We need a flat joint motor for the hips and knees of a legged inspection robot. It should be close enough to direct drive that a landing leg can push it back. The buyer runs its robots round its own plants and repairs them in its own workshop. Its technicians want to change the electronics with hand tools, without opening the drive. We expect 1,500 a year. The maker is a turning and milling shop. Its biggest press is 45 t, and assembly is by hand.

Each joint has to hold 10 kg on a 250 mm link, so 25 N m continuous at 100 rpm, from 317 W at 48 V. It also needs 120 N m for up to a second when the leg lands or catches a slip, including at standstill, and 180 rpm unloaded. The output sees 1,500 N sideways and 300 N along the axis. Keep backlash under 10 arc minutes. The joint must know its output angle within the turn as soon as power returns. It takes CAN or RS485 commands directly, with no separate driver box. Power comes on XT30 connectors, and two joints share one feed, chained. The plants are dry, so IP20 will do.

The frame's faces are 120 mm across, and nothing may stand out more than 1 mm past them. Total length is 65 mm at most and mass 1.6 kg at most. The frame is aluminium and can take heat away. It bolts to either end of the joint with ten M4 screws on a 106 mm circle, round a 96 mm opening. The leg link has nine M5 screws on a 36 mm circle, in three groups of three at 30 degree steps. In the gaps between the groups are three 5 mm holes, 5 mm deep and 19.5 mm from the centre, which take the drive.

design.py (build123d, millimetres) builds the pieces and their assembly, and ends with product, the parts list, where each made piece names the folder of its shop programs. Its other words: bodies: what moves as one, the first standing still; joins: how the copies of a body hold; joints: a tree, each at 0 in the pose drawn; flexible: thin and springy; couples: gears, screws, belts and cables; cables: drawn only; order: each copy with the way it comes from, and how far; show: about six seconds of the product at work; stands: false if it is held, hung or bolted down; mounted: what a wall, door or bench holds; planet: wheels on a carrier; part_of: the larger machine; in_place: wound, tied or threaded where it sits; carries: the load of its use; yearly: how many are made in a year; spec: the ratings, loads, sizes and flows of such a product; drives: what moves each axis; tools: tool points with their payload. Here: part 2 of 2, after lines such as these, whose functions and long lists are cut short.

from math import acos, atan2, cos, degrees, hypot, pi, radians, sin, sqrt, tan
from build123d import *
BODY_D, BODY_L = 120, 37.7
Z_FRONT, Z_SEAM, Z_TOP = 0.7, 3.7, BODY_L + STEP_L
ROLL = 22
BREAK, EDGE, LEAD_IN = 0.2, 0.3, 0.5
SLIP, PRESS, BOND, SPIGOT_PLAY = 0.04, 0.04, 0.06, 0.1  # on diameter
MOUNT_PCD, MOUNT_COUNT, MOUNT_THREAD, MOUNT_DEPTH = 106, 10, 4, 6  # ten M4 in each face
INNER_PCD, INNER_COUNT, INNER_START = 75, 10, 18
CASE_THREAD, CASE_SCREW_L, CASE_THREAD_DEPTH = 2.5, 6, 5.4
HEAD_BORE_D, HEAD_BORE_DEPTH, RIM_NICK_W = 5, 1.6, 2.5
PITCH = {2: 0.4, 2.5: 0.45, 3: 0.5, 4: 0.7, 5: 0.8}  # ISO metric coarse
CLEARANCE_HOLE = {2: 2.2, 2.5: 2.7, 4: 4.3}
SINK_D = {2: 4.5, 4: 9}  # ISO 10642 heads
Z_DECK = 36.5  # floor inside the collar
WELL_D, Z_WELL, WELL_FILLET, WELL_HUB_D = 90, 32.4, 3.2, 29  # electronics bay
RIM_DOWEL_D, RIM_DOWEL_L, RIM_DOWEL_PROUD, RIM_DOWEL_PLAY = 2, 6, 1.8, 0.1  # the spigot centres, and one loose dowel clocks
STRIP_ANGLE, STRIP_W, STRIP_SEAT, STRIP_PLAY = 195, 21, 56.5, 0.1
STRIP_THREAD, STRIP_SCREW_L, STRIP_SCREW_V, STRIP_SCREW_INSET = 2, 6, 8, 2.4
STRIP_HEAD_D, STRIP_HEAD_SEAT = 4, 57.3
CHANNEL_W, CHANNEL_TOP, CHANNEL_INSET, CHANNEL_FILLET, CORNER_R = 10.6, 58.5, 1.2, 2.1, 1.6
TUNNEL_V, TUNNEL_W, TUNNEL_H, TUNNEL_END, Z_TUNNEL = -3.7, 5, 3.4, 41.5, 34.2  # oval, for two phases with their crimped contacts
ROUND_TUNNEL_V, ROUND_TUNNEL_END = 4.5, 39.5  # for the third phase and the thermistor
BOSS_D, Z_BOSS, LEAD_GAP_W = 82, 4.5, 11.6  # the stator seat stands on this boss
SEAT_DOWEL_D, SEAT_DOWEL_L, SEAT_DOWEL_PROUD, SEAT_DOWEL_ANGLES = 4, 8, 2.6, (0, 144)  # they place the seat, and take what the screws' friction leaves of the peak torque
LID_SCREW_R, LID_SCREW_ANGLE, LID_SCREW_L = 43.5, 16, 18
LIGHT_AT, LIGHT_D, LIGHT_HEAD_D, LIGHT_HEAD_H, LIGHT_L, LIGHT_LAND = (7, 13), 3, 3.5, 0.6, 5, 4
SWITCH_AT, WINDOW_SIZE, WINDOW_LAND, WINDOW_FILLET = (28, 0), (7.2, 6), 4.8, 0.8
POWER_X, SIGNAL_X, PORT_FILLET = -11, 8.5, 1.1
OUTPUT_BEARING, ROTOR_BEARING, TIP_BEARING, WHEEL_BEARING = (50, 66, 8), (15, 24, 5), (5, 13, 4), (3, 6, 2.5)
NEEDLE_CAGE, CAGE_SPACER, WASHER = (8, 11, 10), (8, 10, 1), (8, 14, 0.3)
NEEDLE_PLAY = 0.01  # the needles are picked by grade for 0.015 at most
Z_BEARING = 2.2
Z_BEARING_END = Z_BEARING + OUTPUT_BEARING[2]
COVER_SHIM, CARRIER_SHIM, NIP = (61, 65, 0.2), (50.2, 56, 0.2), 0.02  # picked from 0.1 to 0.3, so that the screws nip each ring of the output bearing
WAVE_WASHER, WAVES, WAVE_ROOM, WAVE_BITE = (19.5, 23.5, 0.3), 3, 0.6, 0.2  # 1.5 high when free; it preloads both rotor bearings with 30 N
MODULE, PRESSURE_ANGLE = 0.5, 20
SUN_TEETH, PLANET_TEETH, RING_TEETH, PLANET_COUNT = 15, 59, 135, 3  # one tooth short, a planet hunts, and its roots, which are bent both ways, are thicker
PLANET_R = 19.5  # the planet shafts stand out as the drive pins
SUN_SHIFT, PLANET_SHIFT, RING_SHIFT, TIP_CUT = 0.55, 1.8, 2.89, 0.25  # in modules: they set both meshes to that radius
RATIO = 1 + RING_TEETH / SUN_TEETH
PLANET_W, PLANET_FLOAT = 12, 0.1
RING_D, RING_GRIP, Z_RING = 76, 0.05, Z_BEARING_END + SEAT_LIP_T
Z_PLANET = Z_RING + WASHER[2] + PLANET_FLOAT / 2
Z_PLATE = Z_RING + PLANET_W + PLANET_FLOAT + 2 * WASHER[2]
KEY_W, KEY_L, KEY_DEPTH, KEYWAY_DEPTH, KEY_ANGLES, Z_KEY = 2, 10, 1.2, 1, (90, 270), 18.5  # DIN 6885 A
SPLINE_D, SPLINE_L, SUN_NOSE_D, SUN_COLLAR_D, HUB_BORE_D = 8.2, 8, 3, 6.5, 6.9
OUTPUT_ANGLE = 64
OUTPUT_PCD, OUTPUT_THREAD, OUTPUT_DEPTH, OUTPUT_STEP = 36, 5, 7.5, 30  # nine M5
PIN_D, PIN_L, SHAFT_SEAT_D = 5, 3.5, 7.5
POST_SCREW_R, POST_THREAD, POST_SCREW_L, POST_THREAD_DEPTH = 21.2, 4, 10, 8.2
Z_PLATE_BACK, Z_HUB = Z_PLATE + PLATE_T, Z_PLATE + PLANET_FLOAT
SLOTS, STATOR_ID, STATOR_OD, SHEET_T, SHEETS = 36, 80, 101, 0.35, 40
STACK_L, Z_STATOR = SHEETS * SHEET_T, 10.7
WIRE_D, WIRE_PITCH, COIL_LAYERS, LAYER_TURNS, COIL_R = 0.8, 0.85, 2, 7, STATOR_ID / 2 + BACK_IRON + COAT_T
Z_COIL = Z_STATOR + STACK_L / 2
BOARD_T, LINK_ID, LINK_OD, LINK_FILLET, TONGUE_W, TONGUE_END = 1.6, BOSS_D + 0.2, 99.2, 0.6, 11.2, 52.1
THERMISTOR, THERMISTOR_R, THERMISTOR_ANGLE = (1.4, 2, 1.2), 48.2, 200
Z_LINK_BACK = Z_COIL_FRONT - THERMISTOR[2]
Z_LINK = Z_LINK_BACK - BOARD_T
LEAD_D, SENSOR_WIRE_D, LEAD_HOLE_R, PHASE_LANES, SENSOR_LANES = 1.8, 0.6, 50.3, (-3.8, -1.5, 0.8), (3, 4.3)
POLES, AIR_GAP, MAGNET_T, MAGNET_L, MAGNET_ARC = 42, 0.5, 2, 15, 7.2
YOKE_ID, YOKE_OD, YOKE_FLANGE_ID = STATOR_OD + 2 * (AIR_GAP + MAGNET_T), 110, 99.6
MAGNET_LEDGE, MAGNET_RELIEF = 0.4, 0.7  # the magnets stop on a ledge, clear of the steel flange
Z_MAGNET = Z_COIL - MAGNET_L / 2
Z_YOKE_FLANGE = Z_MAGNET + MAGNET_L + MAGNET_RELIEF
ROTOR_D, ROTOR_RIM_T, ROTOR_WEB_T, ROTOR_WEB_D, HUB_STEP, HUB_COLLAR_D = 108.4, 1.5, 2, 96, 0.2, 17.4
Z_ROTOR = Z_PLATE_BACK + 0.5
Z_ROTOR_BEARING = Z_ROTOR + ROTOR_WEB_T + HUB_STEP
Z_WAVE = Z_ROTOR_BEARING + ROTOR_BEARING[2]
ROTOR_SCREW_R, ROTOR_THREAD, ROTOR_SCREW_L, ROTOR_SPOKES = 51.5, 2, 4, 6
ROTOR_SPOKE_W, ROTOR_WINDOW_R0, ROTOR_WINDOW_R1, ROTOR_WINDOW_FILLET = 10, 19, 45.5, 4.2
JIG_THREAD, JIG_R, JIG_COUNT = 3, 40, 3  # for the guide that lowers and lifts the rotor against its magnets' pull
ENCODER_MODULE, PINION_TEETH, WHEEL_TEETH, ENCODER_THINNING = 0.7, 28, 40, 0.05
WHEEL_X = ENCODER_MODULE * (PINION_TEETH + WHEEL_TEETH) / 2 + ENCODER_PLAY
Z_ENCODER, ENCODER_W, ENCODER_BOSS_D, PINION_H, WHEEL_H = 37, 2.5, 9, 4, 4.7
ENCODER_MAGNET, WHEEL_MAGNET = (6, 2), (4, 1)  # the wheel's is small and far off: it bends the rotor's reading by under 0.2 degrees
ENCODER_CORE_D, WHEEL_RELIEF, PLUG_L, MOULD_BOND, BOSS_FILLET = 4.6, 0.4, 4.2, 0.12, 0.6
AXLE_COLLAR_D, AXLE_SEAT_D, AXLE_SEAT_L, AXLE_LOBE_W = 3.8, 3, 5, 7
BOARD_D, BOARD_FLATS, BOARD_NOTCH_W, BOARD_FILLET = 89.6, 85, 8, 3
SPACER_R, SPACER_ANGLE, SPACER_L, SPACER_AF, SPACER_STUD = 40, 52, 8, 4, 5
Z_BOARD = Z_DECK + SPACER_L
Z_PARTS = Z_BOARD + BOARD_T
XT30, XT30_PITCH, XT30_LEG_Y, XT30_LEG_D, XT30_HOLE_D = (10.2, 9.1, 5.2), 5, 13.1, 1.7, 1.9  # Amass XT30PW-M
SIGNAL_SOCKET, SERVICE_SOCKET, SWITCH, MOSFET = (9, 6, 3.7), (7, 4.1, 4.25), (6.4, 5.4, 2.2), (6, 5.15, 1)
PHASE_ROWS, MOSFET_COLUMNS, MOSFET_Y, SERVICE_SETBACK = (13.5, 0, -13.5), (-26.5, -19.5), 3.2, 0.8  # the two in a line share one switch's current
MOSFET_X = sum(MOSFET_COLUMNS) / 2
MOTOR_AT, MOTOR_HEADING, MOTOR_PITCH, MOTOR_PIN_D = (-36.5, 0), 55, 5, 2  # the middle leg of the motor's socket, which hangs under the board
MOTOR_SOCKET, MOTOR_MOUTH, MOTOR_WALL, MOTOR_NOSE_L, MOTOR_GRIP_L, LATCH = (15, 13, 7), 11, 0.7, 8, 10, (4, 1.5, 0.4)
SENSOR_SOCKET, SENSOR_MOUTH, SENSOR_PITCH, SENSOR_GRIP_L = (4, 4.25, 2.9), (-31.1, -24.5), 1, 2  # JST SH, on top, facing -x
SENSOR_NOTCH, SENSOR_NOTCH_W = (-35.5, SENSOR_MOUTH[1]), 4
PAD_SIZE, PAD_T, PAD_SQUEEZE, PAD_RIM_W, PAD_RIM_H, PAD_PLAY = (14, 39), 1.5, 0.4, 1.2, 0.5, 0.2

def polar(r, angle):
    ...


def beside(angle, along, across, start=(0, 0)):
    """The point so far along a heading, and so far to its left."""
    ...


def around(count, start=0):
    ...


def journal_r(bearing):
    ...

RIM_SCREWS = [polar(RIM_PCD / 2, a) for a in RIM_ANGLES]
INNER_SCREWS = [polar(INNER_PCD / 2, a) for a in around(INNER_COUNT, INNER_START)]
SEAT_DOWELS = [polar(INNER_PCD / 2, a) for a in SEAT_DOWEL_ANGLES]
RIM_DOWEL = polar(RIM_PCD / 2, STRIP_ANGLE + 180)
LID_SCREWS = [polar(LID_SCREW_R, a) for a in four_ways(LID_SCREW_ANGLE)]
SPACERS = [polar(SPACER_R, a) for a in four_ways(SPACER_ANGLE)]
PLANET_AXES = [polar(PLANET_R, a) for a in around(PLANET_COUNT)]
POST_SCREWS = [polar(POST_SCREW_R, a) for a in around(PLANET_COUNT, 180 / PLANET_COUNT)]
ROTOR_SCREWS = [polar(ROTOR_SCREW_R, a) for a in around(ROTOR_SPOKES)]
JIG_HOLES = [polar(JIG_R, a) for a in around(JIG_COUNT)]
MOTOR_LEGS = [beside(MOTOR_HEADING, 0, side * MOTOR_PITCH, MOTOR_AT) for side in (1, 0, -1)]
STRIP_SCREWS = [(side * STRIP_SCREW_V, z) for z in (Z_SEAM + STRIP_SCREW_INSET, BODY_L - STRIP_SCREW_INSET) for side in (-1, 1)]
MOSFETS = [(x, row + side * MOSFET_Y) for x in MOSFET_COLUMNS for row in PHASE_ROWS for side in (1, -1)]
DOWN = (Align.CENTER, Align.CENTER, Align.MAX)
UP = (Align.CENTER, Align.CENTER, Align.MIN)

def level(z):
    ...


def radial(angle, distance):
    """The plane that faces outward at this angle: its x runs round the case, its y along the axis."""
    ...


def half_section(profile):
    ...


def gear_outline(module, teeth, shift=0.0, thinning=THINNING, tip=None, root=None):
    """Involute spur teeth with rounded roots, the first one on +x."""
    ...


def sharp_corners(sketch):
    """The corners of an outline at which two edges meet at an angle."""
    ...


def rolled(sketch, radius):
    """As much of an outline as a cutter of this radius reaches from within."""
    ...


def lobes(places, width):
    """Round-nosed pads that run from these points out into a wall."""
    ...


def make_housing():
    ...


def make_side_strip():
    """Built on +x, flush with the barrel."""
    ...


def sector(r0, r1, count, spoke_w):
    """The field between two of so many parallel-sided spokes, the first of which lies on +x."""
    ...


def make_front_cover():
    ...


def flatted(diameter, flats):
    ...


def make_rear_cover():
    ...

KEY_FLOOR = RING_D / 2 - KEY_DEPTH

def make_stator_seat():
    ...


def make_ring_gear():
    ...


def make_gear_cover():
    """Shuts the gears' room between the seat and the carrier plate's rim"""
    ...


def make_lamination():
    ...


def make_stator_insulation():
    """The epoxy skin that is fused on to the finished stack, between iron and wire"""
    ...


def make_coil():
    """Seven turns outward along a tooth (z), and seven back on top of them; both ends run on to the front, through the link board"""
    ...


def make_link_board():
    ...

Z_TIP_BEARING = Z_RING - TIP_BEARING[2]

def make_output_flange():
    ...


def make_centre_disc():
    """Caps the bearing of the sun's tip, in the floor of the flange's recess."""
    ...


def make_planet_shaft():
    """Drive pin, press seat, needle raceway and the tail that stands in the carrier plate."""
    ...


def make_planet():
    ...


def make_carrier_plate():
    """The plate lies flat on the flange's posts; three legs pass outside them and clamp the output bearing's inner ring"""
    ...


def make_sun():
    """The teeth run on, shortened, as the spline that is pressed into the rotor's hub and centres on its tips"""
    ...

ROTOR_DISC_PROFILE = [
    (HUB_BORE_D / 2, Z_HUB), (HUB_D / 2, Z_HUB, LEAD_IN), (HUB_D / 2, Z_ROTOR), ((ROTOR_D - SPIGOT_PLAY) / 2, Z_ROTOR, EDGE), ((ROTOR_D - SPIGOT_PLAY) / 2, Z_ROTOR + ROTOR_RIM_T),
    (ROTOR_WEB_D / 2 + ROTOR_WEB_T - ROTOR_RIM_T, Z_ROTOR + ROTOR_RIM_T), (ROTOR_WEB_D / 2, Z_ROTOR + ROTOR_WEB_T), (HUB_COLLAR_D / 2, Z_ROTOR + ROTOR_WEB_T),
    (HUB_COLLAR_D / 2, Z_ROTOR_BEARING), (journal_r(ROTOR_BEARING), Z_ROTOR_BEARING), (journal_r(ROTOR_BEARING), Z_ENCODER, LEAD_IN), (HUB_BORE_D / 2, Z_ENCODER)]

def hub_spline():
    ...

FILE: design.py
def rotor_window():
    with BuildSketch() as window:
        add(sector(ROTOR_WINDOW_R0, ROTOR_WINDOW_R1, ROTOR_SPOKES, ROTOR_SPOKE_W))
        fillet(sharp_corners(window), ROTOR_WINDOW_FILLET)
    return window.sketch


def make_rotor_disc():
    with BuildPart() as disc:
        revolve(half_section(ROTOR_DISC_PROFILE))
        extrude(hub_spline(), amount=Z_ENCODER, dir=(0, 0, 1), mode=Mode.SUBTRACT)
        with BuildSketch(level(Z_ROTOR)):
            with PolarLocations(0, ROTOR_SPOKES):
                add(rotor_window())
        extrude(amount=ROTOR_WEB_T, mode=Mode.SUBTRACT)
        with Locations(*[(*p, Z_ROTOR + ROTOR_RIM_T) for p in ROTOR_SCREWS]):
            CounterSinkHole(CLEARANCE_HOLE[ROTOR_THREAD] / 2, SINK_D[ROTOR_THREAD] / 2, ROTOR_RIM_T, 90)
        with Locations(*[(*p, Z_ROTOR) for p in JIG_HOLES]):
            Cylinder(JIG_THREAD / 2, ROTOR_WEB_T, align=UP, mode=Mode.SUBTRACT)
    return disc.part


YOKE_PROFILE = [
    (YOKE_ID / 2, Z_MAGNET, EDGE), (YOKE_OD / 2, Z_MAGNET, EDGE), (YOKE_OD / 2, Z_ROTOR + ROTOR_RIM_T), (ROTOR_D / 2, Z_ROTOR + ROTOR_RIM_T, EDGE), (ROTOR_D / 2, Z_ROTOR),
    (YOKE_FLANGE_ID / 2, Z_ROTOR), (YOKE_FLANGE_ID / 2, Z_YOKE_FLANGE), (YOKE_ID / 2 - MAGNET_LEDGE, Z_YOKE_FLANGE),
    (YOKE_ID / 2 - MAGNET_LEDGE, Z_MAGNET + MAGNET_L), (YOKE_ID / 2, Z_MAGNET + MAGNET_L)]


def make_rotor_yoke():
    with BuildPart() as yoke:
        revolve(half_section(YOKE_PROFILE))
        with Locations(*[(*p, Z_YOKE_FLANGE) for p in ROTOR_SCREWS]):
            Cylinder(ROTOR_THREAD / 2, Z_ROTOR - Z_YOKE_FLANGE, align=UP, mode=Mode.SUBTRACT)
    return yoke.part


def make_rotor_magnet():
    with BuildPart() as magnet:
        with BuildSketch():
            Polygon((0, 0), polar(YOKE_OD, -MAGNET_ARC / 2), polar(YOKE_OD, MAGNET_ARC / 2), align=None)
            Circle((YOKE_ID - BOND) / 2, mode=Mode.INTERSECT)
            Circle(YOKE_ID / 2 - MAGNET_T, mode=Mode.SUBTRACT)
        extrude(amount=MAGNET_L)
        chamfer(magnet.edges().filter_by(GeomType.CIRCLE), 0.2)
    return magnet.part


# Encoder gears

def encoder_gear(teeth, height, magnet):
    """Teeth, and a boss with the pocket for a magnet."""
    with BuildPart() as gear:
        extrude(gear_outline(ENCODER_MODULE, teeth, thinning=ENCODER_THINNING), amount=ENCODER_W, dir=(0, 0, 1))
        Cylinder(ENCODER_BOSS_D / 2, height, align=UP)
        fillet(gear.faces().filter_by(Plane.XY).sort_by(Axis.Z)[1].inner_wires().edges(), BOSS_FILLET)
        with Locations((0, 0, height)):
            Hole((magnet[0] + MOULD_BOND) / 2, magnet[1])
    return gear.part


def make_encoder_pinion():
    with BuildPart() as pinion:
        add(encoder_gear(PINION_TEETH, PINION_H, ENCODER_MAGNET))
        extrude(gear_outline(MODULE, SUN_TEETH, SUN_SHIFT, MOULD_BOND, tip=(SPLINE_D - MOULD_BOND) / 2), amount=PLUG_L, dir=(0, 0, -1))
        Hole(ENCODER_CORE_D / 2)
    return pinion.part


def make_encoder_wheel():
    with BuildPart() as wheel:
        add(encoder_gear(WHEEL_TEETH, WHEEL_H, WHEEL_MAGNET))
        Cylinder((WHEEL_BEARING[1] + MOULD_BOND) / 2, WHEEL_BEARING[2], align=UP, mode=Mode.SUBTRACT)
        Cylinder(ENCODER_CORE_D / 2, WHEEL_BEARING[2] + WHEEL_RELIEF, align=UP, mode=Mode.SUBTRACT)
    return wheel.part


AXLE_PROFILE = [
    (0, -AXLE_SEAT_L), ((AXLE_SEAT_D - SLIP) / 2, -AXLE_SEAT_L, EDGE), ((AXLE_SEAT_D - SLIP) / 2, 0), (AXLE_COLLAR_D / 2, 0),
    (AXLE_COLLAR_D / 2, Z_ENCODER - Z_DECK), (journal_r(WHEEL_BEARING), Z_ENCODER - Z_DECK),
    (journal_r(WHEEL_BEARING), Z_ENCODER - Z_DECK + WHEEL_BEARING[2], EDGE), (0, Z_ENCODER - Z_DECK + WHEEL_BEARING[2])]


def make_stub_axle():
    with BuildPart() as axle:
        revolve(half_section(AXLE_PROFILE))
    return axle.part


# Electronics

def board_outline():
    with BuildSketch() as outline:
        add(flatted(BOARD_D, BOARD_FLATS))
        add(lobes(LID_SCREWS, BOARD_NOTCH_W), mode=Mode.SUBTRACT)
        add(lobes([SENSOR_NOTCH], SENSOR_NOTCH_W), mode=Mode.SUBTRACT)
    return rolled(outline.sketch, BOARD_FILLET)


def make_driver_board():
    with BuildPart() as board:
        with BuildSketch():
            add(board_outline())
            with Locations(*SPACERS):
                Circle(CLEARANCE_HOLE[CASE_THREAD] / 2, mode=Mode.SUBTRACT)
            with Locations(*[(POWER_X + leg * XT30_PITCH / 2, side * (BOARD_FLATS / 2 - XT30_LEG_Y)) for side in (1, -1) for leg in (1, -1)], *MOTOR_LEGS):
                Circle(XT30_HOLE_D / 2, mode=Mode.SUBTRACT)
        extrude(amount=BOARD_T)
    return board.part


def make_thermal_pad():
    with BuildPart() as pad:
        with BuildSketch():
            RectangleRounded(*PAD_SIZE, CORNER_R)
        extrude(amount=PAD_T)
    return pad.part


# Bought parts

def make_block(size):
    with BuildPart() as block:
        Box(*size, align=UP)
    return block.part


def make_ring(bore, outside, width, inside_edge=(), outside_edge=()):
    with BuildPart() as ring:
        revolve(half_section([(bore / 2, 0, *inside_edge), (outside / 2, 0, *outside_edge), (outside / 2, width, *outside_edge), (bore / 2, width, *inside_edge)]))
    return ring.part


def make_bearing(bore, outside, width, parting=0.35):
    """Inner and outer ring."""
    middle, gap, edge = bore + parting * (outside - bore), 0.03 * (outside - bore), [min(EDGE, bore / 20)]
    return make_ring(bore, middle - gap, width, inside_edge=edge), make_ring(middle + gap, outside, width, outside_edge=edge)


def make_dowel(d, length):
    with BuildPart() as dowel:
        revolve(half_section([(0, 0), (d / 2, 0, d / 10), (d / 2, length, d / 10), (0, length)]))
    return dowel.part


def make_wave_washer():
    """Drawn a little into the housing, which it presses on."""
    bore, outside, thickness = WAVE_WASHER
    rise = WAVE_ROOM + WAVE_BITE - thickness
    with BuildLine() as rims:
        for d in (bore, outside):
            Spline(*[(*polar(d / 2, a), rise * (1 + cos(radians(WAVES * a))) / 2) for a in around(12 * WAVES)], periodic=True)
    with BuildPart() as washer:
        add(Solid.extrude(Face.make_surface_from_curves(*rims.edges()), (0, 0, thickness)))
    return washer.part


def make_disc_magnet(d, height):
    with BuildPart() as magnet:
        revolve(half_section([(0, 0), (d / 2, 0, 0.15), (d / 2, height, 0.15), (0, height)]))
    return magnet.part


def make_key():
    with BuildPart() as key:
        with BuildSketch():
            SlotOverall(KEY_L, KEY_W, rotation=90)
        extrude(amount=KEY_W)
    return key.part


def screw(d, length, head, socket, socket_depth):
    """A screw with a hexagon socket; head: its outline from the shank up to the rim of the top."""
    top = head[-1][1]
    with BuildPart() as body:
        revolve(half_section([(0, -length), (d / 2, -length, d / 10), *head, (0, top)]))
        with BuildSketch(level(top)):
            RegularPolygon(socket / 2, 6, major_radius=False)
        extrude(amount=-socket_depth, mode=Mode.SUBTRACT)
    return body.part


def make_button_screw(length):
    """ISO 7380 M2.5"""
    return screw(2.5, length, [(1.25, 0), (2.35, 0), (2.35, 0.2), (2.15, 0.56), (1.65, 1.05), (0.95, 1.4)], 1.5, 0.85)


def make_cap_screw(length):
    """ISO 4762 M2"""
    return screw(2, length, [(1, 0), (1.9, 0), (1.9, 1.8), (1.75, 2)], 1.5, 1.1)


def make_countersunk_screw(d, length):
    """ISO 10642"""
    return screw(d, length, [(d / 2, -0.62 * d), (1.12 * d, 0)], 0.625 * d, 0.44 * d)


def make_spacer():
    with BuildPart() as spacer:
        with BuildSketch():
            RegularPolygon(SPACER_AF / 2, 6, major_radius=False)
        extrude(amount=SPACER_L)
        Cylinder(CASE_THREAD / 2, SPACER_STUD, align=DOWN)
        with Locations((0, 0, SPACER_L)):
            Cylinder(CASE_THREAD / 2, CASE_SCREW_L, align=DOWN, mode=Mode.SUBTRACT)
    return spacer.part


def make_light_pipe():
    with BuildPart() as pipe:
        Cylinder(LIGHT_HEAD_D / 2, LIGHT_HEAD_H, align=DOWN)
        Cylinder(LIGHT_D / 2 + PRESS, LIGHT_L, align=DOWN)
        fillet(pipe.edges().sort_by(Axis.Z)[-1], EDGE)
    return pipe.part


def make_power_plug():
    """Its mouth lies at the origin and faces +y; the two legs bend down through the board."""
    width, depth, height = XT30
    mouth = Plane((0, 0, height / 2), x_dir=(1, 0, 0), z_dir=(0, -1, 0))
    with BuildPart() as plug:
        with BuildSketch(mouth):
            RectangleRounded(width, height, 1)
        extrude(amount=depth)
        with BuildSketch(mouth):
            RectangleRounded(width - 1.4, height - 1.4, 0.8)
        extrude(amount=depth - 2, mode=Mode.SUBTRACT)
        with BuildSketch(mouth.offset(1)):
            with GridLocations(XT30_PITCH, 0, 2, 1):
                Circle(1)
        extrude(amount=XT30_LEG_Y)
        with Locations(*[(leg * XT30_PITCH / 2, -XT30_LEG_Y, height / 2) for leg in (1, -1)]):
            Cylinder(XT30_LEG_D / 2, height / 2 + BOARD_T + 1, align=DOWN)
    return plug.part


def make_socket(size, poles, pitch):
    """A keyed side-entry socket whose mouth lies at the origin and faces +y."""
    width, depth, height = size
    with BuildPart() as socket:
        Box(*size, align=(Align.CENTER, Align.MAX, Align.MIN))
        with Locations((0, 0, height / 2)):
            Box(pitch * poles + 1, 2 * depth - 2, height - 1.6, mode=Mode.SUBTRACT)
        with Locations((0, 0, height)):
            Box(pitch, 2, 2, mode=Mode.SUBTRACT)
        with Locations(*[((k - (poles - 1) / 2) * pitch, -1, height / 2) for k in range(poles)]):
            Box(0.4, depth - 1.5, 0.4, align=(Align.CENTER, Align.MAX, Align.CENTER))
    return socket.part


def make_sensor_plug():
    """Drawn home in its socket, whose pins and walls grip it."""
    width, depth, height = SENSOR_SOCKET
    with BuildPart() as plug:
        with Locations((0, 0, height / 2)):
            Box(2 * SENSOR_PITCH + 1, depth - 1, height - 1.6, align=(Align.CENTER, Align.MAX, Align.CENTER))
            Box(2 * SENSOR_PITCH + 1, SENSOR_GRIP_L, height - 2 * BREAK, align=(Align.CENTER, Align.MIN, Align.CENTER))
        add(make_socket(SENSOR_SOCKET, 2, SENSOR_PITCH), mode=Mode.SUBTRACT)
    return plug.part


def motor_mouth():
    return Plane((0, MOTOR_MOUTH, MOTOR_SOCKET[2] / 2), x_dir=(1, 0, 0), z_dir=(0, -1, 0))


def motor_nose(play=0.0):
    """The section in which the motor's plug enters its socket; two bevelled corners key it."""
    width, _, height = MOTOR_SOCKET
    with BuildSketch() as nose:
        Rectangle(width - 2 * MOTOR_WALL - play, height - 2 * MOTOR_WALL - play)
        chamfer(nose.vertices().group_by(Axis.Y)[0], 1.2)
    return nose.sketch


def make_motor_socket():
    """Its legs go down through the board on the x axis, and its mouth faces +y."""
    width, depth, height = MOTOR_SOCKET
    mouth = motor_mouth()
    with BuildPart() as socket:
        with BuildSketch(mouth):
            RectangleRounded(width, height, LEAD_IN)
        extrude(amount=depth)
        extrude(mouth * motor_nose(), amount=MOTOR_NOSE_L, dir=mouth.z_dir, mode=Mode.SUBTRACT)
        with BuildSketch(mouth.offset(2)):
            with GridLocations(MOTOR_PITCH, 0, 3, 1):
                Circle(MOTOR_PIN_D / 2)
        extrude(amount=MOTOR_NOSE_L)
        with GridLocations(MOTOR_PITCH, 0, 3, 1):
            Cylinder(XT30_LEG_D / 2, BOARD_T + 1, align=DOWN)
        with Locations((0, MOTOR_MOUTH - 2 * LATCH[1], height)):
            Box(LATCH[0] + BREAK, LATCH[1] + BREAK, 2 * MOTOR_WALL, mode=Mode.SUBTRACT)
    return socket.part


def make_motor_plug():
    """Drawn home in its socket, with the barb in the socket's window."""
    width, _, height = MOTOR_SOCKET
    mouth, play = motor_mouth(), SPIGOT_PLAY
    barb_w, barb_l, barb_h = LATCH
    y, z = MOTOR_MOUTH - 2 * barb_l, height - MOTOR_WALL - play / 2
    with BuildPart() as plug:
        with BuildSketch(mouth):
            RectangleRounded(width, height - 2 * BREAK, LEAD_IN)
        extrude(amount=-MOTOR_GRIP_L)
        extrude(mouth * motor_nose(play), amount=MOTOR_NOSE_L - play, dir=mouth.z_dir)
        with BuildSketch(mouth):
            with GridLocations(MOTOR_PITCH, 0, 3, 1):
                Circle(MOTOR_PIN_D / 2)
        extrude(amount=MOTOR_NOSE_L, mode=Mode.SUBTRACT)
        with BuildSketch(Plane.YZ):
            Polygon((y - barb_l / 2, z), (y + barb_l / 2, z), (y + barb_l / 2, z + barb_h + play / 2), align=None)
        extrude(amount=barb_w / 2, both=True)
    return plug.part


SLIDER, SLIDER_PITCH, SLIDER_COUNT = (0.8, 3.4, 0.6), 1.27, 4
SLIDERS = [(SWITCH_AT[0] + (k - (SLIDER_COUNT - 1) / 2) * SLIDER_PITCH, SWITCH_AT[1]) for k in range(SLIDER_COUNT)]


# Places

LYING = Plane((-Z_TOP / 2, 0, BODY_D / 2), x_dir=(0, *polar(1, ROLL)), z_dir=(1, 0, 0))
CASE = LYING.location
CARRIER = CASE * Rot(0, 0, OUTPUT_ANGLE)
ROTOR_ANGLE = RATIO * OUTPUT_ANGLE
ROTOR = CASE * Rot(0, 0, ROTOR_ANGLE)
WHEEL = CASE * Pos(WHEEL_X, 0, Z_ENCODER) * Rot(0, 0, 180 / WHEEL_TEETH - ROTOR_ANGLE * PINION_TEETH / WHEEL_TEETH)
PLANET_ANGLES = around(PLANET_COUNT, OUTPUT_ANGLE)
FLIP = Rot(180, 0, 0)
MOTOR_PORT = CASE * Pos(*MOTOR_AT, Z_BOARD) * Rot(0, 0, MOTOR_HEADING - 90) * Rot(0, 180, 0)
SENSOR_PORT = CASE * Pos(*SENSOR_MOUTH, Z_PARTS) * Rot(0, 0, 90)


def spot(x, y, z):
    return [round(v, 3) for v in LYING.from_local_coords((x, y, z))]


def way(x, y, z):
    return [round(v, 4) for v in (LYING.x_dir * x + LYING.y_dir * y + LYING.z_dir * z).normalized()]


if __name__ == "__main__":
    lamination, coil, magnet, planet, shaft = make_lamination(), make_coil(), make_rotor_magnet(), make_planet(), make_planet_shaft()
    output_inner, output_outer = make_bearing(*OUTPUT_BEARING, parting=0.5)
    rotor_inner, rotor_outer = make_bearing(*ROTOR_BEARING)
    tip_inner, tip_outer = make_bearing(*TIP_BEARING)
    wheel_inner, wheel_outer = make_bearing(*WHEEL_BEARING)
    cage = make_ring(NEEDLE_CAGE[0], NEEDLE_CAGE[1] - NEEDLE_PLAY, NEEDLE_CAGE[2])
    washer, cage_spacer = (make_ring(bore + SLIP, *rest) for bore, *rest in (WASHER, CAGE_SPACER))
    case_screw, lid_screw, strip_screw = make_button_screw(CASE_SCREW_L), make_button_screw(LID_SCREW_L), make_cap_screw(STRIP_SCREW_L)
    post_screw, rotor_screw = make_countersunk_screw(POST_THREAD, POST_SCREW_L), make_countersunk_screw(ROTOR_THREAD, ROTOR_SCREW_L)
    seat_dowel, key, spacer = make_dowel(SEAT_DOWEL_D, SEAT_DOWEL_L), make_key(), make_spacer()
    power_plug, signal_socket, mosfet, slider = make_power_plug(), make_socket(SIGNAL_SOCKET, 4, 1.5), make_block(MOSFET), make_block(SLIDER)
    z_head, z_cage = Z_FRONT + HEAD_BORE_DEPTH, Z_PLANET + CAGE_SPACER[2]
    assembly = Compound(children=[
        CASE * make_housing(),  # Housing-1
        CASE * make_front_cover(),  # Front cover-1
        CASE * make_rear_cover(),  # Rear cover-1
        CASE * Rot(0, 0, STRIP_ANGLE) * make_side_strip(),  # Side strip-1
        *[CASE * Pos(*p, z_head) * FLIP * case_screw for p in RIM_SCREWS],  # Rim screw
        *[CASE * Pos(*p, z_head) * FLIP * case_screw for p in INNER_SCREWS],  # Seat screw
        *[CASE * Pos(*p, Z_TOP - HEAD_BORE_DEPTH) * lid_screw for p in LID_SCREWS],  # Cover screw
        *[CASE * radial(STRIP_ANGLE, STRIP_HEAD_SEAT).location * Pos(*p) * strip_screw for p in STRIP_SCREWS],  # Strip screw

        CASE * Pos(*RIM_DOWEL, Z_SEAM - RIM_DOWEL_PROUD) * make_dowel(RIM_DOWEL_D, RIM_DOWEL_L),  # Rim dowel-1
        *[CASE * Pos(*p, Z_BOSS - SEAT_DOWEL_PROUD) * seat_dowel for p in SEAT_DOWELS],  # Seat dowel
        CASE * make_stator_seat(),  # Stator seat-1
        CASE * make_ring_gear(),  # Ring gear-1
        *[CASE * radial(a, KEY_FLOOR).location * Pos(0, Z_KEY) * key for a in KEY_ANGLES],  # Key
        CASE * make_gear_cover(),  # Gear cover-1
        *[CASE * Pos(0, 0, Z_STATOR + k * SHEET_T) * lamination for k in range(SHEETS)],  # Stator lamination
        CASE * Pos(0, 0, Z_STATOR) * make_stator_insulation(),  # Stator insulation-1
        *[CASE * radial(a, COIL_R).location * Pos(0, Z_COIL) * coil for a in around(SLOTS)],  # Stator coil
        CASE * Pos(0, 0, Z_LINK) * make_link_board(),  # Link board-1
        CASE * Rot(0, 0, THERMISTOR_ANGLE) * Pos(THERMISTOR_R, 0, Z_LINK_BACK) * make_block(THERMISTOR),  # Thermistor-1
        CASE * Pos(0, 0, Z_BEARING) * output_outer,  # Output bearing outer ring-1
        CARRIER * Pos(0, 0, Z_BEARING) * output_inner,  # Output bearing inner ring-1
        CASE * Pos(0, 0, Z_BEARING - COVER_SHIM[2]) * make_ring(*COVER_SHIM),  # Cover shim-1
        CARRIER * Pos(0, 0, Z_BEARING_END) * make_ring(*CARRIER_SHIM),  # Carrier shim-1
        CARRIER * make_output_flange(),  # Output flange-1
        CARRIER * make_centre_disc(),  # Centre disc-1
        CARRIER * make_carrier_plate(),  # Carrier plate-1
        *[CARRIER * Pos(*p, Z_PLATE_BACK) * post_screw for p in POST_SCREWS],  # Carrier screw
        *[CARRIER * Pos(*p) * shaft for p in PLANET_AXES],  # Planet shaft
        *[CARRIER * Pos(*p, z) * washer for z in (Z_RING, Z_PLATE - WASHER[2]) for p in PLANET_AXES],  # Thrust washer
        *[CARRIER * Pos(*p, z_cage) * cage for p in PLANET_AXES],  # Needle cage
        *[CARRIER * Pos(*p, z) * cage_spacer for z in (Z_PLANET, z_cage + NEEDLE_CAGE[2]) for p in PLANET_AXES],  # Cage spacer
        *[CASE * Pos(*polar(PLANET_R, a), Z_PLANET) * Rot(0, 0, a * (1 - RING_TEETH / PLANET_TEETH)) * planet for a in PLANET_ANGLES],  # Planet
        CARRIER * Pos(0, 0, Z_TIP_BEARING) * tip_outer,  # Tip bearing outer ring-1
        ROTOR * Pos(0, 0, Z_TIP_BEARING) * tip_inner,  # Tip bearing inner ring-1
        CASE * Pos(0, 0, Z_ROTOR_BEARING) * rotor_outer,  # Rotor bearing outer ring-1
        ROTOR * Pos(0, 0, Z_ROTOR_BEARING) * rotor_inner,  # Rotor bearing inner ring-1
        CASE * Pos(0, 0, Z_WAVE) * make_wave_washer(),  # Wave washer-1
        ROTOR * make_sun(),  # Sun-1
        ROTOR * make_rotor_disc(),  # Rotor disc-1
        ROTOR * make_rotor_yoke(),  # Rotor yoke-1
        *[ROTOR * Pos(*p, Z_ROTOR + ROTOR_RIM_T) * rotor_screw for p in ROTOR_SCREWS],  # Rotor screw
        *[ROTOR * Rot(0, 0, a) * Pos(0, 0, Z_MAGNET) * magnet for a in around(POLES)],  # Rotor magnet
        ROTOR * Pos(0, 0, Z_ENCODER) * make_encoder_pinion(),  # Encoder pinion-1
        WHEEL * make_encoder_wheel(),  # Encoder wheel-1
        ROTOR * Pos(0, 0, Z_ENCODER + PINION_H - ENCODER_MAGNET[1]) * make_disc_magnet(*ENCODER_MAGNET),  # Encoder magnet-1
        WHEEL * Pos(0, 0, WHEEL_H - WHEEL_MAGNET[1]) * make_disc_magnet(*WHEEL_MAGNET),  # Wheel magnet-1
        CASE * Pos(WHEEL_X, 0, Z_DECK) * make_stub_axle(),  # Stub axle-1
        CASE * Pos(WHEEL_X, 0, Z_ENCODER) * wheel_inner,  # Wheel bearing inner ring-1
        WHEEL * wheel_outer,  # Wheel bearing outer ring-1
        *[CASE * Pos(*p, Z_DECK) * spacer for p in SPACERS],  # Spacer
        CASE * Pos(0, 0, Z_BOARD) * make_driver_board(),  # Driver board-1
        *[CASE * Pos(*p, Z_PARTS) * case_screw for p in SPACERS],  # Board screw
        *[CASE * Pos(POWER_X, side * BOARD_FLATS / 2, Z_PARTS) * Rot(0, 0, 90 - 90 * side) * power_plug for side in (1, -1)],  # Power plug
        *[CASE * Pos(SIGNAL_X, side * BOARD_FLATS / 2, Z_PARTS) * Rot(0, 0, 90 - 90 * side) * signal_socket for side in (1, -1)],  # Bus socket
        CASE * Pos(SIGNAL_X, BOARD_FLATS / 2 - SERVICE_SETBACK, Z_BOARD) * Rot(0, 180, 0) * make_socket(SERVICE_SOCKET, 3, 1.25),  # Service socket-1
        MOTOR_PORT * make_motor_socket(),  # Motor socket-1
        MOTOR_PORT * make_motor_plug(),  # Motor plug-1
        SENSOR_PORT * make_socket(SENSOR_SOCKET, 2, SENSOR_PITCH),  # Thermistor socket-1
        SENSOR_PORT * make_sensor_plug(),  # Thermistor plug-1
        CASE * Pos(*SWITCH_AT, Z_PARTS) * make_block(SWITCH),  # DIP switch-1
        *[CASE * Pos(*p, Z_PARTS + SWITCH[2]) * slider for p in SLIDERS],  # DIP slider
        *[CASE * Pos(*p, Z_PARTS) * mosfet for p in MOSFETS],  # MOSFET
        CASE * Pos(MOSFET_X, 0, Z_PARTS + MOSFET[2]) * make_thermal_pad(),  # Thermal pad-1
        CASE * Pos(*LIGHT_AT, Z_TOP) * make_light_pipe(),  # Light pipe-1
    ])


def copies(name, count, first=1):
    return [f"{name}-{k}" for k in range(first, first + count)]


def rings(bearing):
    return [f"{bearing} inner ring-1", f"{bearing} outer ring-1"]


def made(folder, material, finish):
    return {"folder": folder, "material": material, "finish": finish}


def bearing_pieces(name, bought, grams):
    return {f"{name} {ring} ring": {"bought": bought, "finish": "steel", "material": "steel", "grams": round(grams * share, 1)} for ring, share in (("inner", 0.4), ("outer", 0.6))}


FRONT, REAR, AXIS = way(0, 0, -1), way(0, 0, 1), way(0, 0, 1)
BLACK, CHARCOAL = "#17191b anodised", "#26272a anodised"


def put(names, side=REAR, travel=50):
    return {"put": [names] if isinstance(names, str) else names, "from": side, "travel": travel}


def under_strip(u, v, z, du=0.0, dv=0.0, dz=0.0):
    """A cable's point and heading, by its distance from the axis at the strip, its place across the strip and its height."""
    return ["case", spot(*beside(STRIP_ANGLE, u, v), z), way(*beside(STRIP_ANGLE, du, dv), dz)]


def by_plug(along, across, z, *heading):
    """A cable's point and heading, measured from the middle leg of the motor's socket."""
    return ["case", spot(*beside(MOTOR_HEADING, along, across, MOTOR_AT), z), way(*beside(MOTOR_HEADING, *heading[:2]), heading[2])]


def motor_lead(d, finish, lane, upper_lane, tunnel, tunnel_end, onward, lift=0.0):
    """From the link board's tongue, through the housing's window, along the strip's channel and through a tunnel."""
    channel, z_start, z_tunnel = CHANNEL_TOP - LEAD_D / 2, Z_LINK - d / 2, Z_TUNNEL + lift
    return {"d": d, "finish": finish, "through": [
        under_strip(LEAD_HOLE_R, lane, z_start, du=1), under_strip(channel - BEND_R, lane, z_start, du=1), under_strip(channel, lane, z_start + BEND_R, dz=1),
        under_strip(channel, upper_lane, z_tunnel - BEND_R, dz=1), under_strip(channel - BEND_R, tunnel, z_tunnel, du=-1), under_strip(tunnel_end, tunnel, z_tunnel, du=-1), *onward]}


def service_loop(pole):
    """Along the floor of the bay and back over into the plug: slack to lift the board by 20, tilt it and reach the plug."""
    across, back, low, high = pole * MOTOR_PITCH, MOTOR_MOUTH + MOTOR_GRIP_L, Z_WELL + LEAD_D / 2 + 0.1, Z_BOARD - MOTOR_SOCKET[2] / 2
    return [by_plug(along, across - LOOP_W, low, 1, 0, 0) for along in (back / 4, back)] + [
        by_plug(back + BEND_R, across - LOOP_W / 2, (low + high) / 2, 0, LOOP_W, high - low), by_plug(back, across, high, -1, 0, 0)]


def sensor_loop(side):
    """A slack bow on the floor of the bay, and up through the board's notch to the plug."""
    x, y = SENSOR_NOTCH[0], SENSOR_MOUTH[1] + side * SENSOR_PITCH / 2
    return [["case", spot(*p), way(*heading)] for p, heading in (
        ((x + 5 + side / 2, y + 4, Z_TUNNEL + side / 2), (0, -1, 0)), ((x + 3, y, Z_DECK), (-1, 0, 1)), ((x, y, Z_BOARD), (0, 0, 1)),
        ((SENSOR_MOUTH[0] - SENSOR_GRIP_L, y, Z_PARTS + SENSOR_SOCKET[2] / 2), (1, 0, 0)))]


BEND_R, LOOP_W = 3 * LEAD_D, 7.5
MOTOR_CONNECTOR = "keyed 3-pole power {}, 5 pitch, 30 A, 60 A peak"

product = {
    "name": "120 mm quasi-direct-drive robot joint actuator",
    "yearly": 1500,
    "part_of": "legged robot",
    "stands": False,
    "mounted": ["Housing-1"],
    "pieces": {
        "Housing": made("housing", "aluminium 6061-T6", BLACK),
        "Front cover": made("front_cover", "aluminium 7075-T6", BLACK),
        "Rear cover": made("rear_cover", "aluminium 6061-T6", BLACK),
        "Side strip": made("side_strip", "aluminium 6061-T6", BLACK),
        "Stator seat": made("stator_seat", "aluminium 7075-T6", "aluminium"),
        "Ring gear": made("ring_gear", "alloy steel 42CrMo4", "steel"),  # 30 HRC as sold, so no quench pulls it out of round; its flanks see 550 MPa at peak
        "Gear cover": made("gear_cover", "aluminium 6061-T6", "aluminium"),
        "Stator lamination": made("stator_lamination", "electrical steel M270-35A", "steel"),  # the strip comes insulated on both faces
        "Link board": made("link_board", "FR4", "green plastic"),
        "Output flange": made("output_flange", "aluminium 7075-T6", CHARCOAL),
        "Centre disc": made("centre_disc", "aluminium 7075-T6", CHARCOAL),
        "Carrier plate": made("carrier_plate", "aluminium 7075-T6", "aluminium"),
        "Planet shaft": made("planet_shaft", "bearing steel 100Cr6", "steel"),
        "Planet": made("planet", "case-hardening steel 16MnCr5", "steel"),  # the flanks of planets and sun are hobbed to size, not ground after hardening
        "Sun": made("sun", "case-hardening steel 16MnCr5", "steel"),
        "Rotor disc": made("rotor_disc", "aluminium 7075-T6", "aluminium"),
        "Rotor yoke": made("rotor_yoke", "mild steel S235", "blackened steel"),
        "Encoder pinion": made("encoder_pinion", "PA6", "white plastic"),
        "Encoder wheel": made("encoder_wheel", "PA6", "white plastic"),
        "Stub axle": made("stub_axle", "stainless steel 303", "stainless steel"),
        "Driver board": made("driver_board", "FR4", "black plastic"),  # black solder mask; drawn without its small holes
        "Thermal pad": made("thermal_pad", "silicone", "grey rubber"),  # ceramic-filled gap pad, 3 W/mK, Shore 00 30
        **bearing_pieces("Output bearing", "crossed roller bearing CRBS 508 V UU, 50x66x8, C0 9.8 kN", 88),
        **bearing_pieces("Rotor bearing", "BEARING 6802", 7),
        **bearing_pieces("Tip bearing", "BEARING 695", 2.4),
        **bearing_pieces("Wheel bearing", "ball bearing MR63ZZ, 3x6x2.5", 0.3),
        "Needle cage": {"bought": "needle roller cage K8x11x10", "finish": "steel", "material": "steel", "grams": 1.8},
        "Thrust washer": {"bought": "spring steel shim washer DIN 988 8x14x0.3", "finish": "steel", "material": "steel", "grams": 0.2},
        **{name: {"bought": "shim ring {}x{}x{}".format(*size), "finish": "steel", "material": "steel", "grams": grams}
           for name, size, grams in (("Cage spacer", CAGE_SPACER, 0.2), ("Cover shim", COVER_SHIM, 0.6), ("Carrier shim", CARRIER_SHIM, 0.8))},
        "Wave washer": {"bought": "wave spring washer 19.5x23.5x0.3, free height 1.5", "finish": "steel", "material": "spring steel", "grams": 0.32, "flexible": True},
        "Key": {"bought": f"parallel key DIN 6885 A {KEY_W}x{KEY_W}x{KEY_L}", "finish": "steel", "material": "steel", "grams": 0.3},
        "Rim dowel": {"bought": f"ISO2338 {RIM_DOWEL_D}x{RIM_DOWEL_L}"},
        "Seat dowel": {"bought": f"ISO2338 {SEAT_DOWEL_D}x{SEAT_DOWEL_L}"},
        **{name: {"bought": f"ISO7380 M{CASE_THREAD}x{CASE_SCREW_L}", "finish": "blackened steel"} for name in ("Rim screw", "Seat screw", "Board screw")},
        "Cover screw": {"bought": f"ISO7380 M{CASE_THREAD}x{LID_SCREW_L}", "finish": "blackened steel"},
        "Strip screw": {"bought": f"ISO4762 M{STRIP_THREAD}x{STRIP_SCREW_L}", "finish": "blackened steel"},
        "Carrier screw": {"bought": f"ISO10642 M{POST_THREAD}x{POST_SCREW_L}", "finish": "blackened steel"},
        "Rotor screw": {"bought": f"ISO10642 M{ROTOR_THREAD}x{ROTOR_SCREW_L}", "finish": "blackened steel"},
        "Spacer": {"bought": "hexagon spacer M2.5x8, male-female", "finish": "brass", "material": "brass", "grams": 0.9, "threads": [
            {"male": True, "d": CASE_THREAD, "pitch": PITCH[CASE_THREAD], "from": [0, 0, 0], "to": [0, 0, -SPACER_STUD]},
            {"male": False, "d": CASE_THREAD, "pitch": PITCH[CASE_THREAD], "from": [0, 0, SPACER_L], "to": [0, 0, SPACER_L - CASE_SCREW_L]}]},
        "Stator insulation": {"bought": "epoxy resin powder for slot insulation, class F", "finish": "#2f6f9f plastic", "material": "epoxy", "grams": 4.5},
        "Stator coil": {"bought": "enamelled copper wire 0.8, class F, 590 long", "finish": "copper", "material": "copper", "grams": 2.6, "flexible": True},  # stiff once varnished
        "Rotor magnet": {"bought": "neodymium arc magnet N45SH, 15x6.5x2", "finish": "nickel", "material": "neodymium", "grams": 1.45},
        **{name: {"bought": "MAGNET {}x{}".format(*size)} for name, size in (("Encoder magnet", ENCODER_MAGNET), ("Wheel magnet", WHEEL_MAGNET))},  # magnetised across the diameter
        "Thermistor": {"bought": "NTC thermistor 10 k, 0805", "finish": "black plastic", "material": "epoxy", "grams": 0.01},
        "Power plug": {"bought": "power connector XT30PW-M, 15 A, 30 A peak", "finish": "#e8c832 plastic", "material": "PA6", "grams": 1.5},  # drawn without its two anchor pins
        "Bus socket": {"bought": "socket JST S4B-ZR-SM4A, 4 poles", "finish": "white plastic", "material": "PA6", "grams": 0.3},
        "Service socket": {"bought": "socket JST SM03B-GHS, 3 poles", "finish": "white plastic", "material": "PA6", "grams": 0.2},
        "Motor socket": {"bought": MOTOR_CONNECTOR.format("socket, side entry"), "finish": "black plastic", "material": "PA6", "grams": 2.5},
        "Motor plug": {"bought": MOTOR_CONNECTOR.format("plug with crimp contacts"), "finish": "black plastic", "material": "PA6", "grams": 3},
        "Thermistor socket": {"bought": "socket JST SM02B-SRSS, 2 poles", "finish": "white plastic", "material": "PA6", "grams": 0.06},
        "Thermistor plug": {"bought": "plug JST SHR-02V-S, 2 poles", "finish": "white plastic", "material": "PA6", "grams": 0.03},
        "DIP switch": {"bought": "DIP switch CHS-04, 4 ways", "finish": "black plastic", "material": "PA6", "grams": 0.15},
        "DIP slider": {"bought": "DIP switch CHS-04, 4 ways", "finish": "#e6cf6a plastic", "material": "PA6", "grams": 0.01},
        "MOSFET": {"bought": "MOSFET BSC035N10NS5, 100 V 155 A", "finish": "black plastic", "material": "epoxy", "grams": 0.1},
        "Light pipe": {"bought": "press-fit light pipe 3x5", "finish": "white plastic", "material": "PC", "grams": 0.05},
    },
    # The needle cages roll between shaft and planet, and the switch's sliders are set with a pin; both stand with what carries them
    "bodies": {
        "case": ["Housing-1"],
        "output": ["Output flange-1", "Centre disc-1", "Carrier plate-1", "Carrier shim-1", "Output bearing inner ring-1", "Tip bearing outer ring-1",
                   *copies("Carrier screw", PLANET_COUNT), *copies("Planet shaft", PLANET_COUNT), *copies("Needle cage", PLANET_COUNT),
                   *copies("Thrust washer", 2 * PLANET_COUNT), *copies("Cage spacer", 2 * PLANET_COUNT)],
        "rotor": ["Rotor disc-1", "Rotor yoke-1", "Sun-1", "Encoder pinion-1", "Encoder magnet-1", "Tip bearing inner ring-1", "Rotor bearing inner ring-1",
                  *copies("Rotor screw", ROTOR_SPOKES), *copies("Rotor magnet", POLES)],
        **{f"planet {k}": [f"Planet-{k}"] for k in range(1, PLANET_COUNT + 1)},
        "encoder wheel": ["Encoder wheel-1", "Wheel magnet-1", "Wheel bearing outer ring-1"],
    },
    # Every screw is set with thread locker, the M2.5 at 0.7 N m. Dowels (m6 in H7) and keys (in P9 slots) are drawn at their nominal size
    # The rotor runs in two bearings, each pressed on one ring only: the sun slides into the tip bearing, and the rotor bearing into the housing.
    "joins": [
        ["Ring gear-1", "Stator seat-1", "press"],  # with retaining compound, as is the output bearing's outer ring
        *[[name, "Ring gear-1", "press"] for name in copies("Key", len(KEY_ANGLES))],
        *[[name, "Stator seat-1", "press"] for name in copies("Seat dowel", len(SEAT_DOWELS))],
        ["Seat dowel-1", "Front cover-1", "press"],
        ["Gear cover-1", "Stator seat-1", "glue"],  # flange sealant, which also stops the keyways and lets go for service
        ["Stator lamination-1", "Stator seat-1", "glue"],  # the whole stack is bonded on the seat
        *[[a, b, "glue"] for a, b in zip(copies("Stator lamination", SHEETS - 1, 2), copies("Stator lamination", SHEETS - 1))],
        ["Stator insulation-1", "Stator lamination-1", "glue"],
        *[[name, "Stator insulation-1", "tie"] for name in copies("Stator coil", SLOTS)],  # wound round a coated tooth and varnished
        *[[name, "Link board-1", "solder"] for name in ["Thermistor-1", *copies("Stator coil", SLOTS)]],
        ["Link board-1", "Stator seat-1", "glue"],
        ["Thermistor-1", f"Stator coil-{THERMISTOR_ANGLE * SLOTS // 360 + 1}", "glue"],
        ["Rim dowel-1", "Housing-1", "press"],
        ["Output bearing outer ring-1", "Stator seat-1", "press"],
        ["Output bearing inner ring-1", "Output flange-1", "press"],
        ["Centre disc-1", "Output flange-1", "glue"],
        *[[name, "Output flange-1", "press"] for name in copies("Planet shaft", PLANET_COUNT)],
        ["Tip bearing outer ring-1", "Output flange-1", "press"],
        ["Rotor bearing inner ring-1", "Rotor disc-1", "press"],
        ["Sun-1", "Rotor disc-1", "press"],
        *[[name, "Rotor yoke-1", "glue"] for name in copies("Rotor magnet", POLES)],
        ["Encoder pinion-1", "Rotor disc-1", "glue"],
        ["Encoder magnet-1", "Encoder pinion-1", "glue"],
        ["Wheel magnet-1", "Encoder wheel-1", "glue"],
        ["Stub axle-1", "Housing-1", "glue"],  # retaining compound in a reamed hole, with the collar on the deck
        ["Wheel bearing inner ring-1", "Stub axle-1", "press"],
        ["Wheel bearing outer ring-1", "Encoder wheel-1", "glue"],
        *[[name, "Driver board-1", "solder"] for name in ["Service socket-1", "Motor socket-1", "Thermistor socket-1", "DIP switch-1",
                                                          *copies("Power plug", 2), *copies("Bus socket", 2), *copies("MOSFET", len(MOSFETS))]],
        ["Motor plug-1", "Motor socket-1", "snap"],
        ["Thermistor plug-1", "Thermistor socket-1", "press"],
        ["Light pipe-1", "Rear cover-1", "press"],
    ],
    "joints": [
        {"name": "output", "type": "hinge", "on": "case", "moves": "output", "at": spot(0, 0, Z_BEARING + OUTPUT_BEARING[2] / 2), "axis": AXIS},
        {"name": "rotor", "type": "hinge", "on": "case", "moves": "rotor", "at": spot(0, 0, Z_ROTOR_BEARING + ROTOR_BEARING[2] / 2), "axis": AXIS},
        *[{"name": f"planet {k}", "type": "hinge", "on": "output", "moves": f"planet {k}", "at": spot(*polar(PLANET_R, a), Z_PLANET + PLANET_W / 2), "axis": AXIS}
          for k, a in enumerate(PLANET_ANGLES, 1)],
        {"name": "encoder wheel", "type": "hinge", "on": "case", "moves": "encoder wheel", "at": spot(WHEEL_X, 0, Z_ENCODER + ENCODER_W / 2), "axis": AXIS},
    ],
    "couples": [
        *[{"follows": f"planet {k}", "drive": "output", "ratio": -RING_TEETH / PLANET_TEETH, "between": [f"Planet-{k}", "Ring gear-1"], "planet": True} for k in range(1, PLANET_COUNT + 1)],
        {"follows": "rotor", "drive": "output", "ratio": RATIO, "between": ["Sun-1", "Planet-1"], "planet": True},
        {"follows": "encoder wheel", "drive": "rotor", "ratio": -PINION_TEETH / WHEEL_TEETH, "between": ["Encoder wheel-1", "Encoder pinion-1"]},
    ],
    # The output gives 2.5 N m an ampere rms up to 25 N m; warm, with its teeth saturating and 5 % lost in the gears, 120 N m take 57 A rms.
    # The motor is the wound stack and the yoke with its magnets, named by one piece each
    "drives": [{"joint": "output", "by": ["Stator lamination-1", "Rotor yoke-1"], "rated": 25, "peak": 120, "speed": 1080, "brake": False}],
    "tools": [{"on": "Output flange-1", "at": spot(0, 0, 0), "payload_kg": 10}],  # rated torque holds this on the robot's own link of 250 mm, which is left out
    "carries": [{"on": ["Output flange-1"], "newtons": 1500}],
    # Supply: 48 V from the robot's battery, fuse and stop contactor, 6.6 A rated. A plug bears 15 A, so it feeds two chained units at most.
    # The driver holds the supply to the plug's 30 A peak; a unit that is to draw its 35 A overload is fed at both plugs, and passes nothing on.
    # Rails on the board: 48 V for the bridge; 12 V 0.15 A (LM5164) for the gate drivers; from it 3.3 V 0.3 A (AP63203) for processor, sensors and buses.
    # DC link: five polymer hybrid cans and nine ceramics; at rated load a can carries 1.2 A of ripple, and bears 1.7.
    # Motor: three half bridges of 100 V MOSFETs, two in parallel at each switch, 10 A rms rated and 57 A rms (80 A crest) for a second, which warms coils, leads and pours by under 20 K.
    # Three 1 mm2 PTFE leads run from the link board to the motor plug; on the link board six coils lie in series, and two such branches make a phase of the star.
    # Thermistor: two leads beside them to its plug and an analogue input. Encoders: two TLE5012B under the board, in 57 and 43 mT, with no cable.
    # Buses: an SM712 array clamps the RS485 pair at each socket; the CAN transceiver has its ESD protection on the chip.
    # There is no brake, fan or stop button on the unit. The last unit of a chain takes the terminating plug in its free bus socket.
    # The leads' bare ends, bent into the link board's holes and soldered, are left out
    "cables": [
        motor_lead(LEAD_D, "red rubber", PHASE_LANES[0], PHASE_LANES[0], TUNNEL_V - 1, TUNNEL_END, service_loop(1)),
        motor_lead(LEAD_D, "yellow rubber", PHASE_LANES[1], PHASE_LANES[1], TUNNEL_V + 1, TUNNEL_END, service_loop(0)),
        motor_lead(LEAD_D, "black rubber", PHASE_LANES[2], SENSOR_LANES[0] - 0.5, ROUND_TUNNEL_V - 0.6, ROUND_TUNNEL_END, service_loop(-1)),
        *[motor_lead(SENSOR_WIRE_D, "white rubber", lane, ROUND_TUNNEL_V - 0.2 - 0.4 * side, ROUND_TUNNEL_V + 0.9, ROUND_TUNNEL_END, sensor_loop(side), 0.4 * side)
          for lane, side in zip(SENSOR_LANES, (1, -1))],
    ],
    "order": [
        {"put": ["Stator seat-1"]},
        # The seat is warmed to 90 C for the ring gear and for the output bearing
        {"group": "ring gear", "steps": [{"put": ["Ring gear-1"]}, *[put(f"Key-{k}", way(*polar(1, a), 0), 10) for k, a in enumerate(KEY_ANGLES, 1)]]},
        put("@ring gear"),
        put(copies("Seat dowel", len(SEAT_DOWELS)), FRONT, 10),
        {"group": "stator", "steps": [
            {"put": ["Stator lamination-1"]},
            *[put(name, travel=10) for name in copies("Stator lamination", SHEETS - 1, 2)],
            {"put": ["Stator insulation-1"], "in_place": "poured"},
            {"put": copies("Stator coil", SLOTS), "in_place": "wound"}]},
        put("@stator"),
        # The link board comes with its five leads, whose contacts are crimped on
        {"group": "link board", "steps": [{"put": ["Link board-1"]}, put("Thermistor-1", travel=10)]},
        put("@link board", FRONT, 15),
        {"group": "flange", "steps": [
            {"put": ["Output flange-1"]},
            put("Centre disc-1", FRONT, 20),
            put(rings("Tip bearing")),
            put(copies("Planet shaft", PLANET_COUNT)),
            put(rings("Output bearing"))]},
        put("@flange", FRONT),
        put("Cover shim-1", FRONT, 15),
        put("Front cover-1", FRONT, 20),
        put(copies("Seat screw", INNER_COUNT), FRONT, 20),
        put("Carrier shim-1"),
        put(copies("Thrust washer", PLANET_COUNT)),
        put(copies("Cage spacer", PLANET_COUNT)),
        put(copies("Needle cage", PLANET_COUNT)),
        put(copies("Cage spacer", PLANET_COUNT, PLANET_COUNT + 1)),
        put(copies("Planet", PLANET_COUNT)),
        put(copies("Thrust washer", PLANET_COUNT, PLANET_COUNT + 1)),
        # Needles and teeth are packed for life with 4 g of lithium complex EP grease, NLGI 2, before plate and cover shut them in
        put("Carrier plate-1"),
        put(copies("Carrier screw", PLANET_COUNT), travel=20),
        put("Gear cover-1", travel=20),
        {"group": "rotor", "steps": [
            {"put": ["Rotor yoke-1"]},
            put(copies("Rotor magnet", POLES), FRONT, 20),
            put("Rotor disc-1", travel=20),
            put(copies("Rotor screw", ROTOR_SPOKES), travel=15),
            put("Sun-1", FRONT, 30),
            put(rings("Rotor bearing"), travel=15)]},
        # A guide on the cover's spigot lowers the rotor by its three jig threads; the plate's bore then keeps the magnets off the stator until the housing is on
        put("@rotor"),
        put("Wave washer-1", travel=15),
        {"group": "housing", "steps": [{"put": ["Housing-1"]}, put("Rim dowel-1", FRONT, 10), put("Stub axle-1", travel=10)]},
        put("@housing"),
        # The rim screws are drawn up while the output is turned, so that the sun finds the planets' middle within the spigot's play
        put(copies("Rim screw", len(RIM_SCREWS)), FRONT, 20),
        # The leads are laid in the open channel and pushed through the tunnels, and their contacts click into the two plugs
        put("Side strip-1", way(*polar(1, STRIP_ANGLE), 0), 15),
        put(copies("Strip screw", len(STRIP_SCREWS)), way(*polar(1, STRIP_ANGLE), 0), 15),
        put("Encoder pinion-1", travel=15),
        {"group": "encoder wheel", "steps": [{"put": ["Encoder wheel-1"]}, put(rings("Wheel bearing"), FRONT, 10)]},
        put("@encoder wheel", travel=15),
        put(["Encoder magnet-1", "Wheel magnet-1"], travel=10),
        put(copies("Spacer", len(SPACERS)), travel=15),
        {"group": "board", "steps": [
            {"put": ["Driver board-1"]},
            put(copies("MOSFET", len(MOSFETS)) + copies("Bus socket", 2) + ["Thermistor socket-1"], travel=10),
            put(["DIP switch-1", *copies("DIP slider", SLIDER_COUNT)], travel=10),
            put(["Service socket-1", "Motor socket-1"], FRONT, 10),
            put(copies("Power plug", 2), travel=10),
            {"put": ["Motor plug-1"], "path": [[(MOTOR_NOSE_L + 1) * v for v in way(*polar(1, MOTOR_HEADING), 0)], [12 * v for v in FRONT]]}]},
        put("@board", travel=25),
        put(copies("Board screw", len(SPACERS)), travel=15),
        {"put": ["Thermistor plug-1"], "path": [[4 * v for v in way(-1, 0, 0)], [10 * v for v in REAR]]},
        put("Thermal pad-1", travel=10),
        {"group": "rear cover", "steps": [{"put": ["Rear cover-1"]}, put("Light pipe-1", travel=10)]},
        put("@rear cover", travel=25),
        put(copies("Cover screw", len(LID_SCREWS)), travel=25),
    ],
    "show": [{"move": {"output": 90}, "seconds": 1.2}, {"move": {"output": -60}, "seconds": 1.5}, {"move": {"output": 360}, "seconds": 3.3, "steady": True}],
    "spec": {
        "size": [Z_TOP + PIN_L, BODY_D, BODY_D], "grams": 1400, "volts": 48, "watts": 317, "ip": 20,
        "mates": [["Housing-1", f"PCD {MOUNT_PCD}"], ["Front cover-1", f"PCD {MOUNT_PCD}"], ["Output flange-1", f"PCD {OUTPUT_PCD}"]],
        "loads": [{"joint": "output", "newton_metres": 120}, {"on": "Output flange-1", "newtons": 300, "way": FRONT, "at": spot(0, 0, 0)}],
    },
}
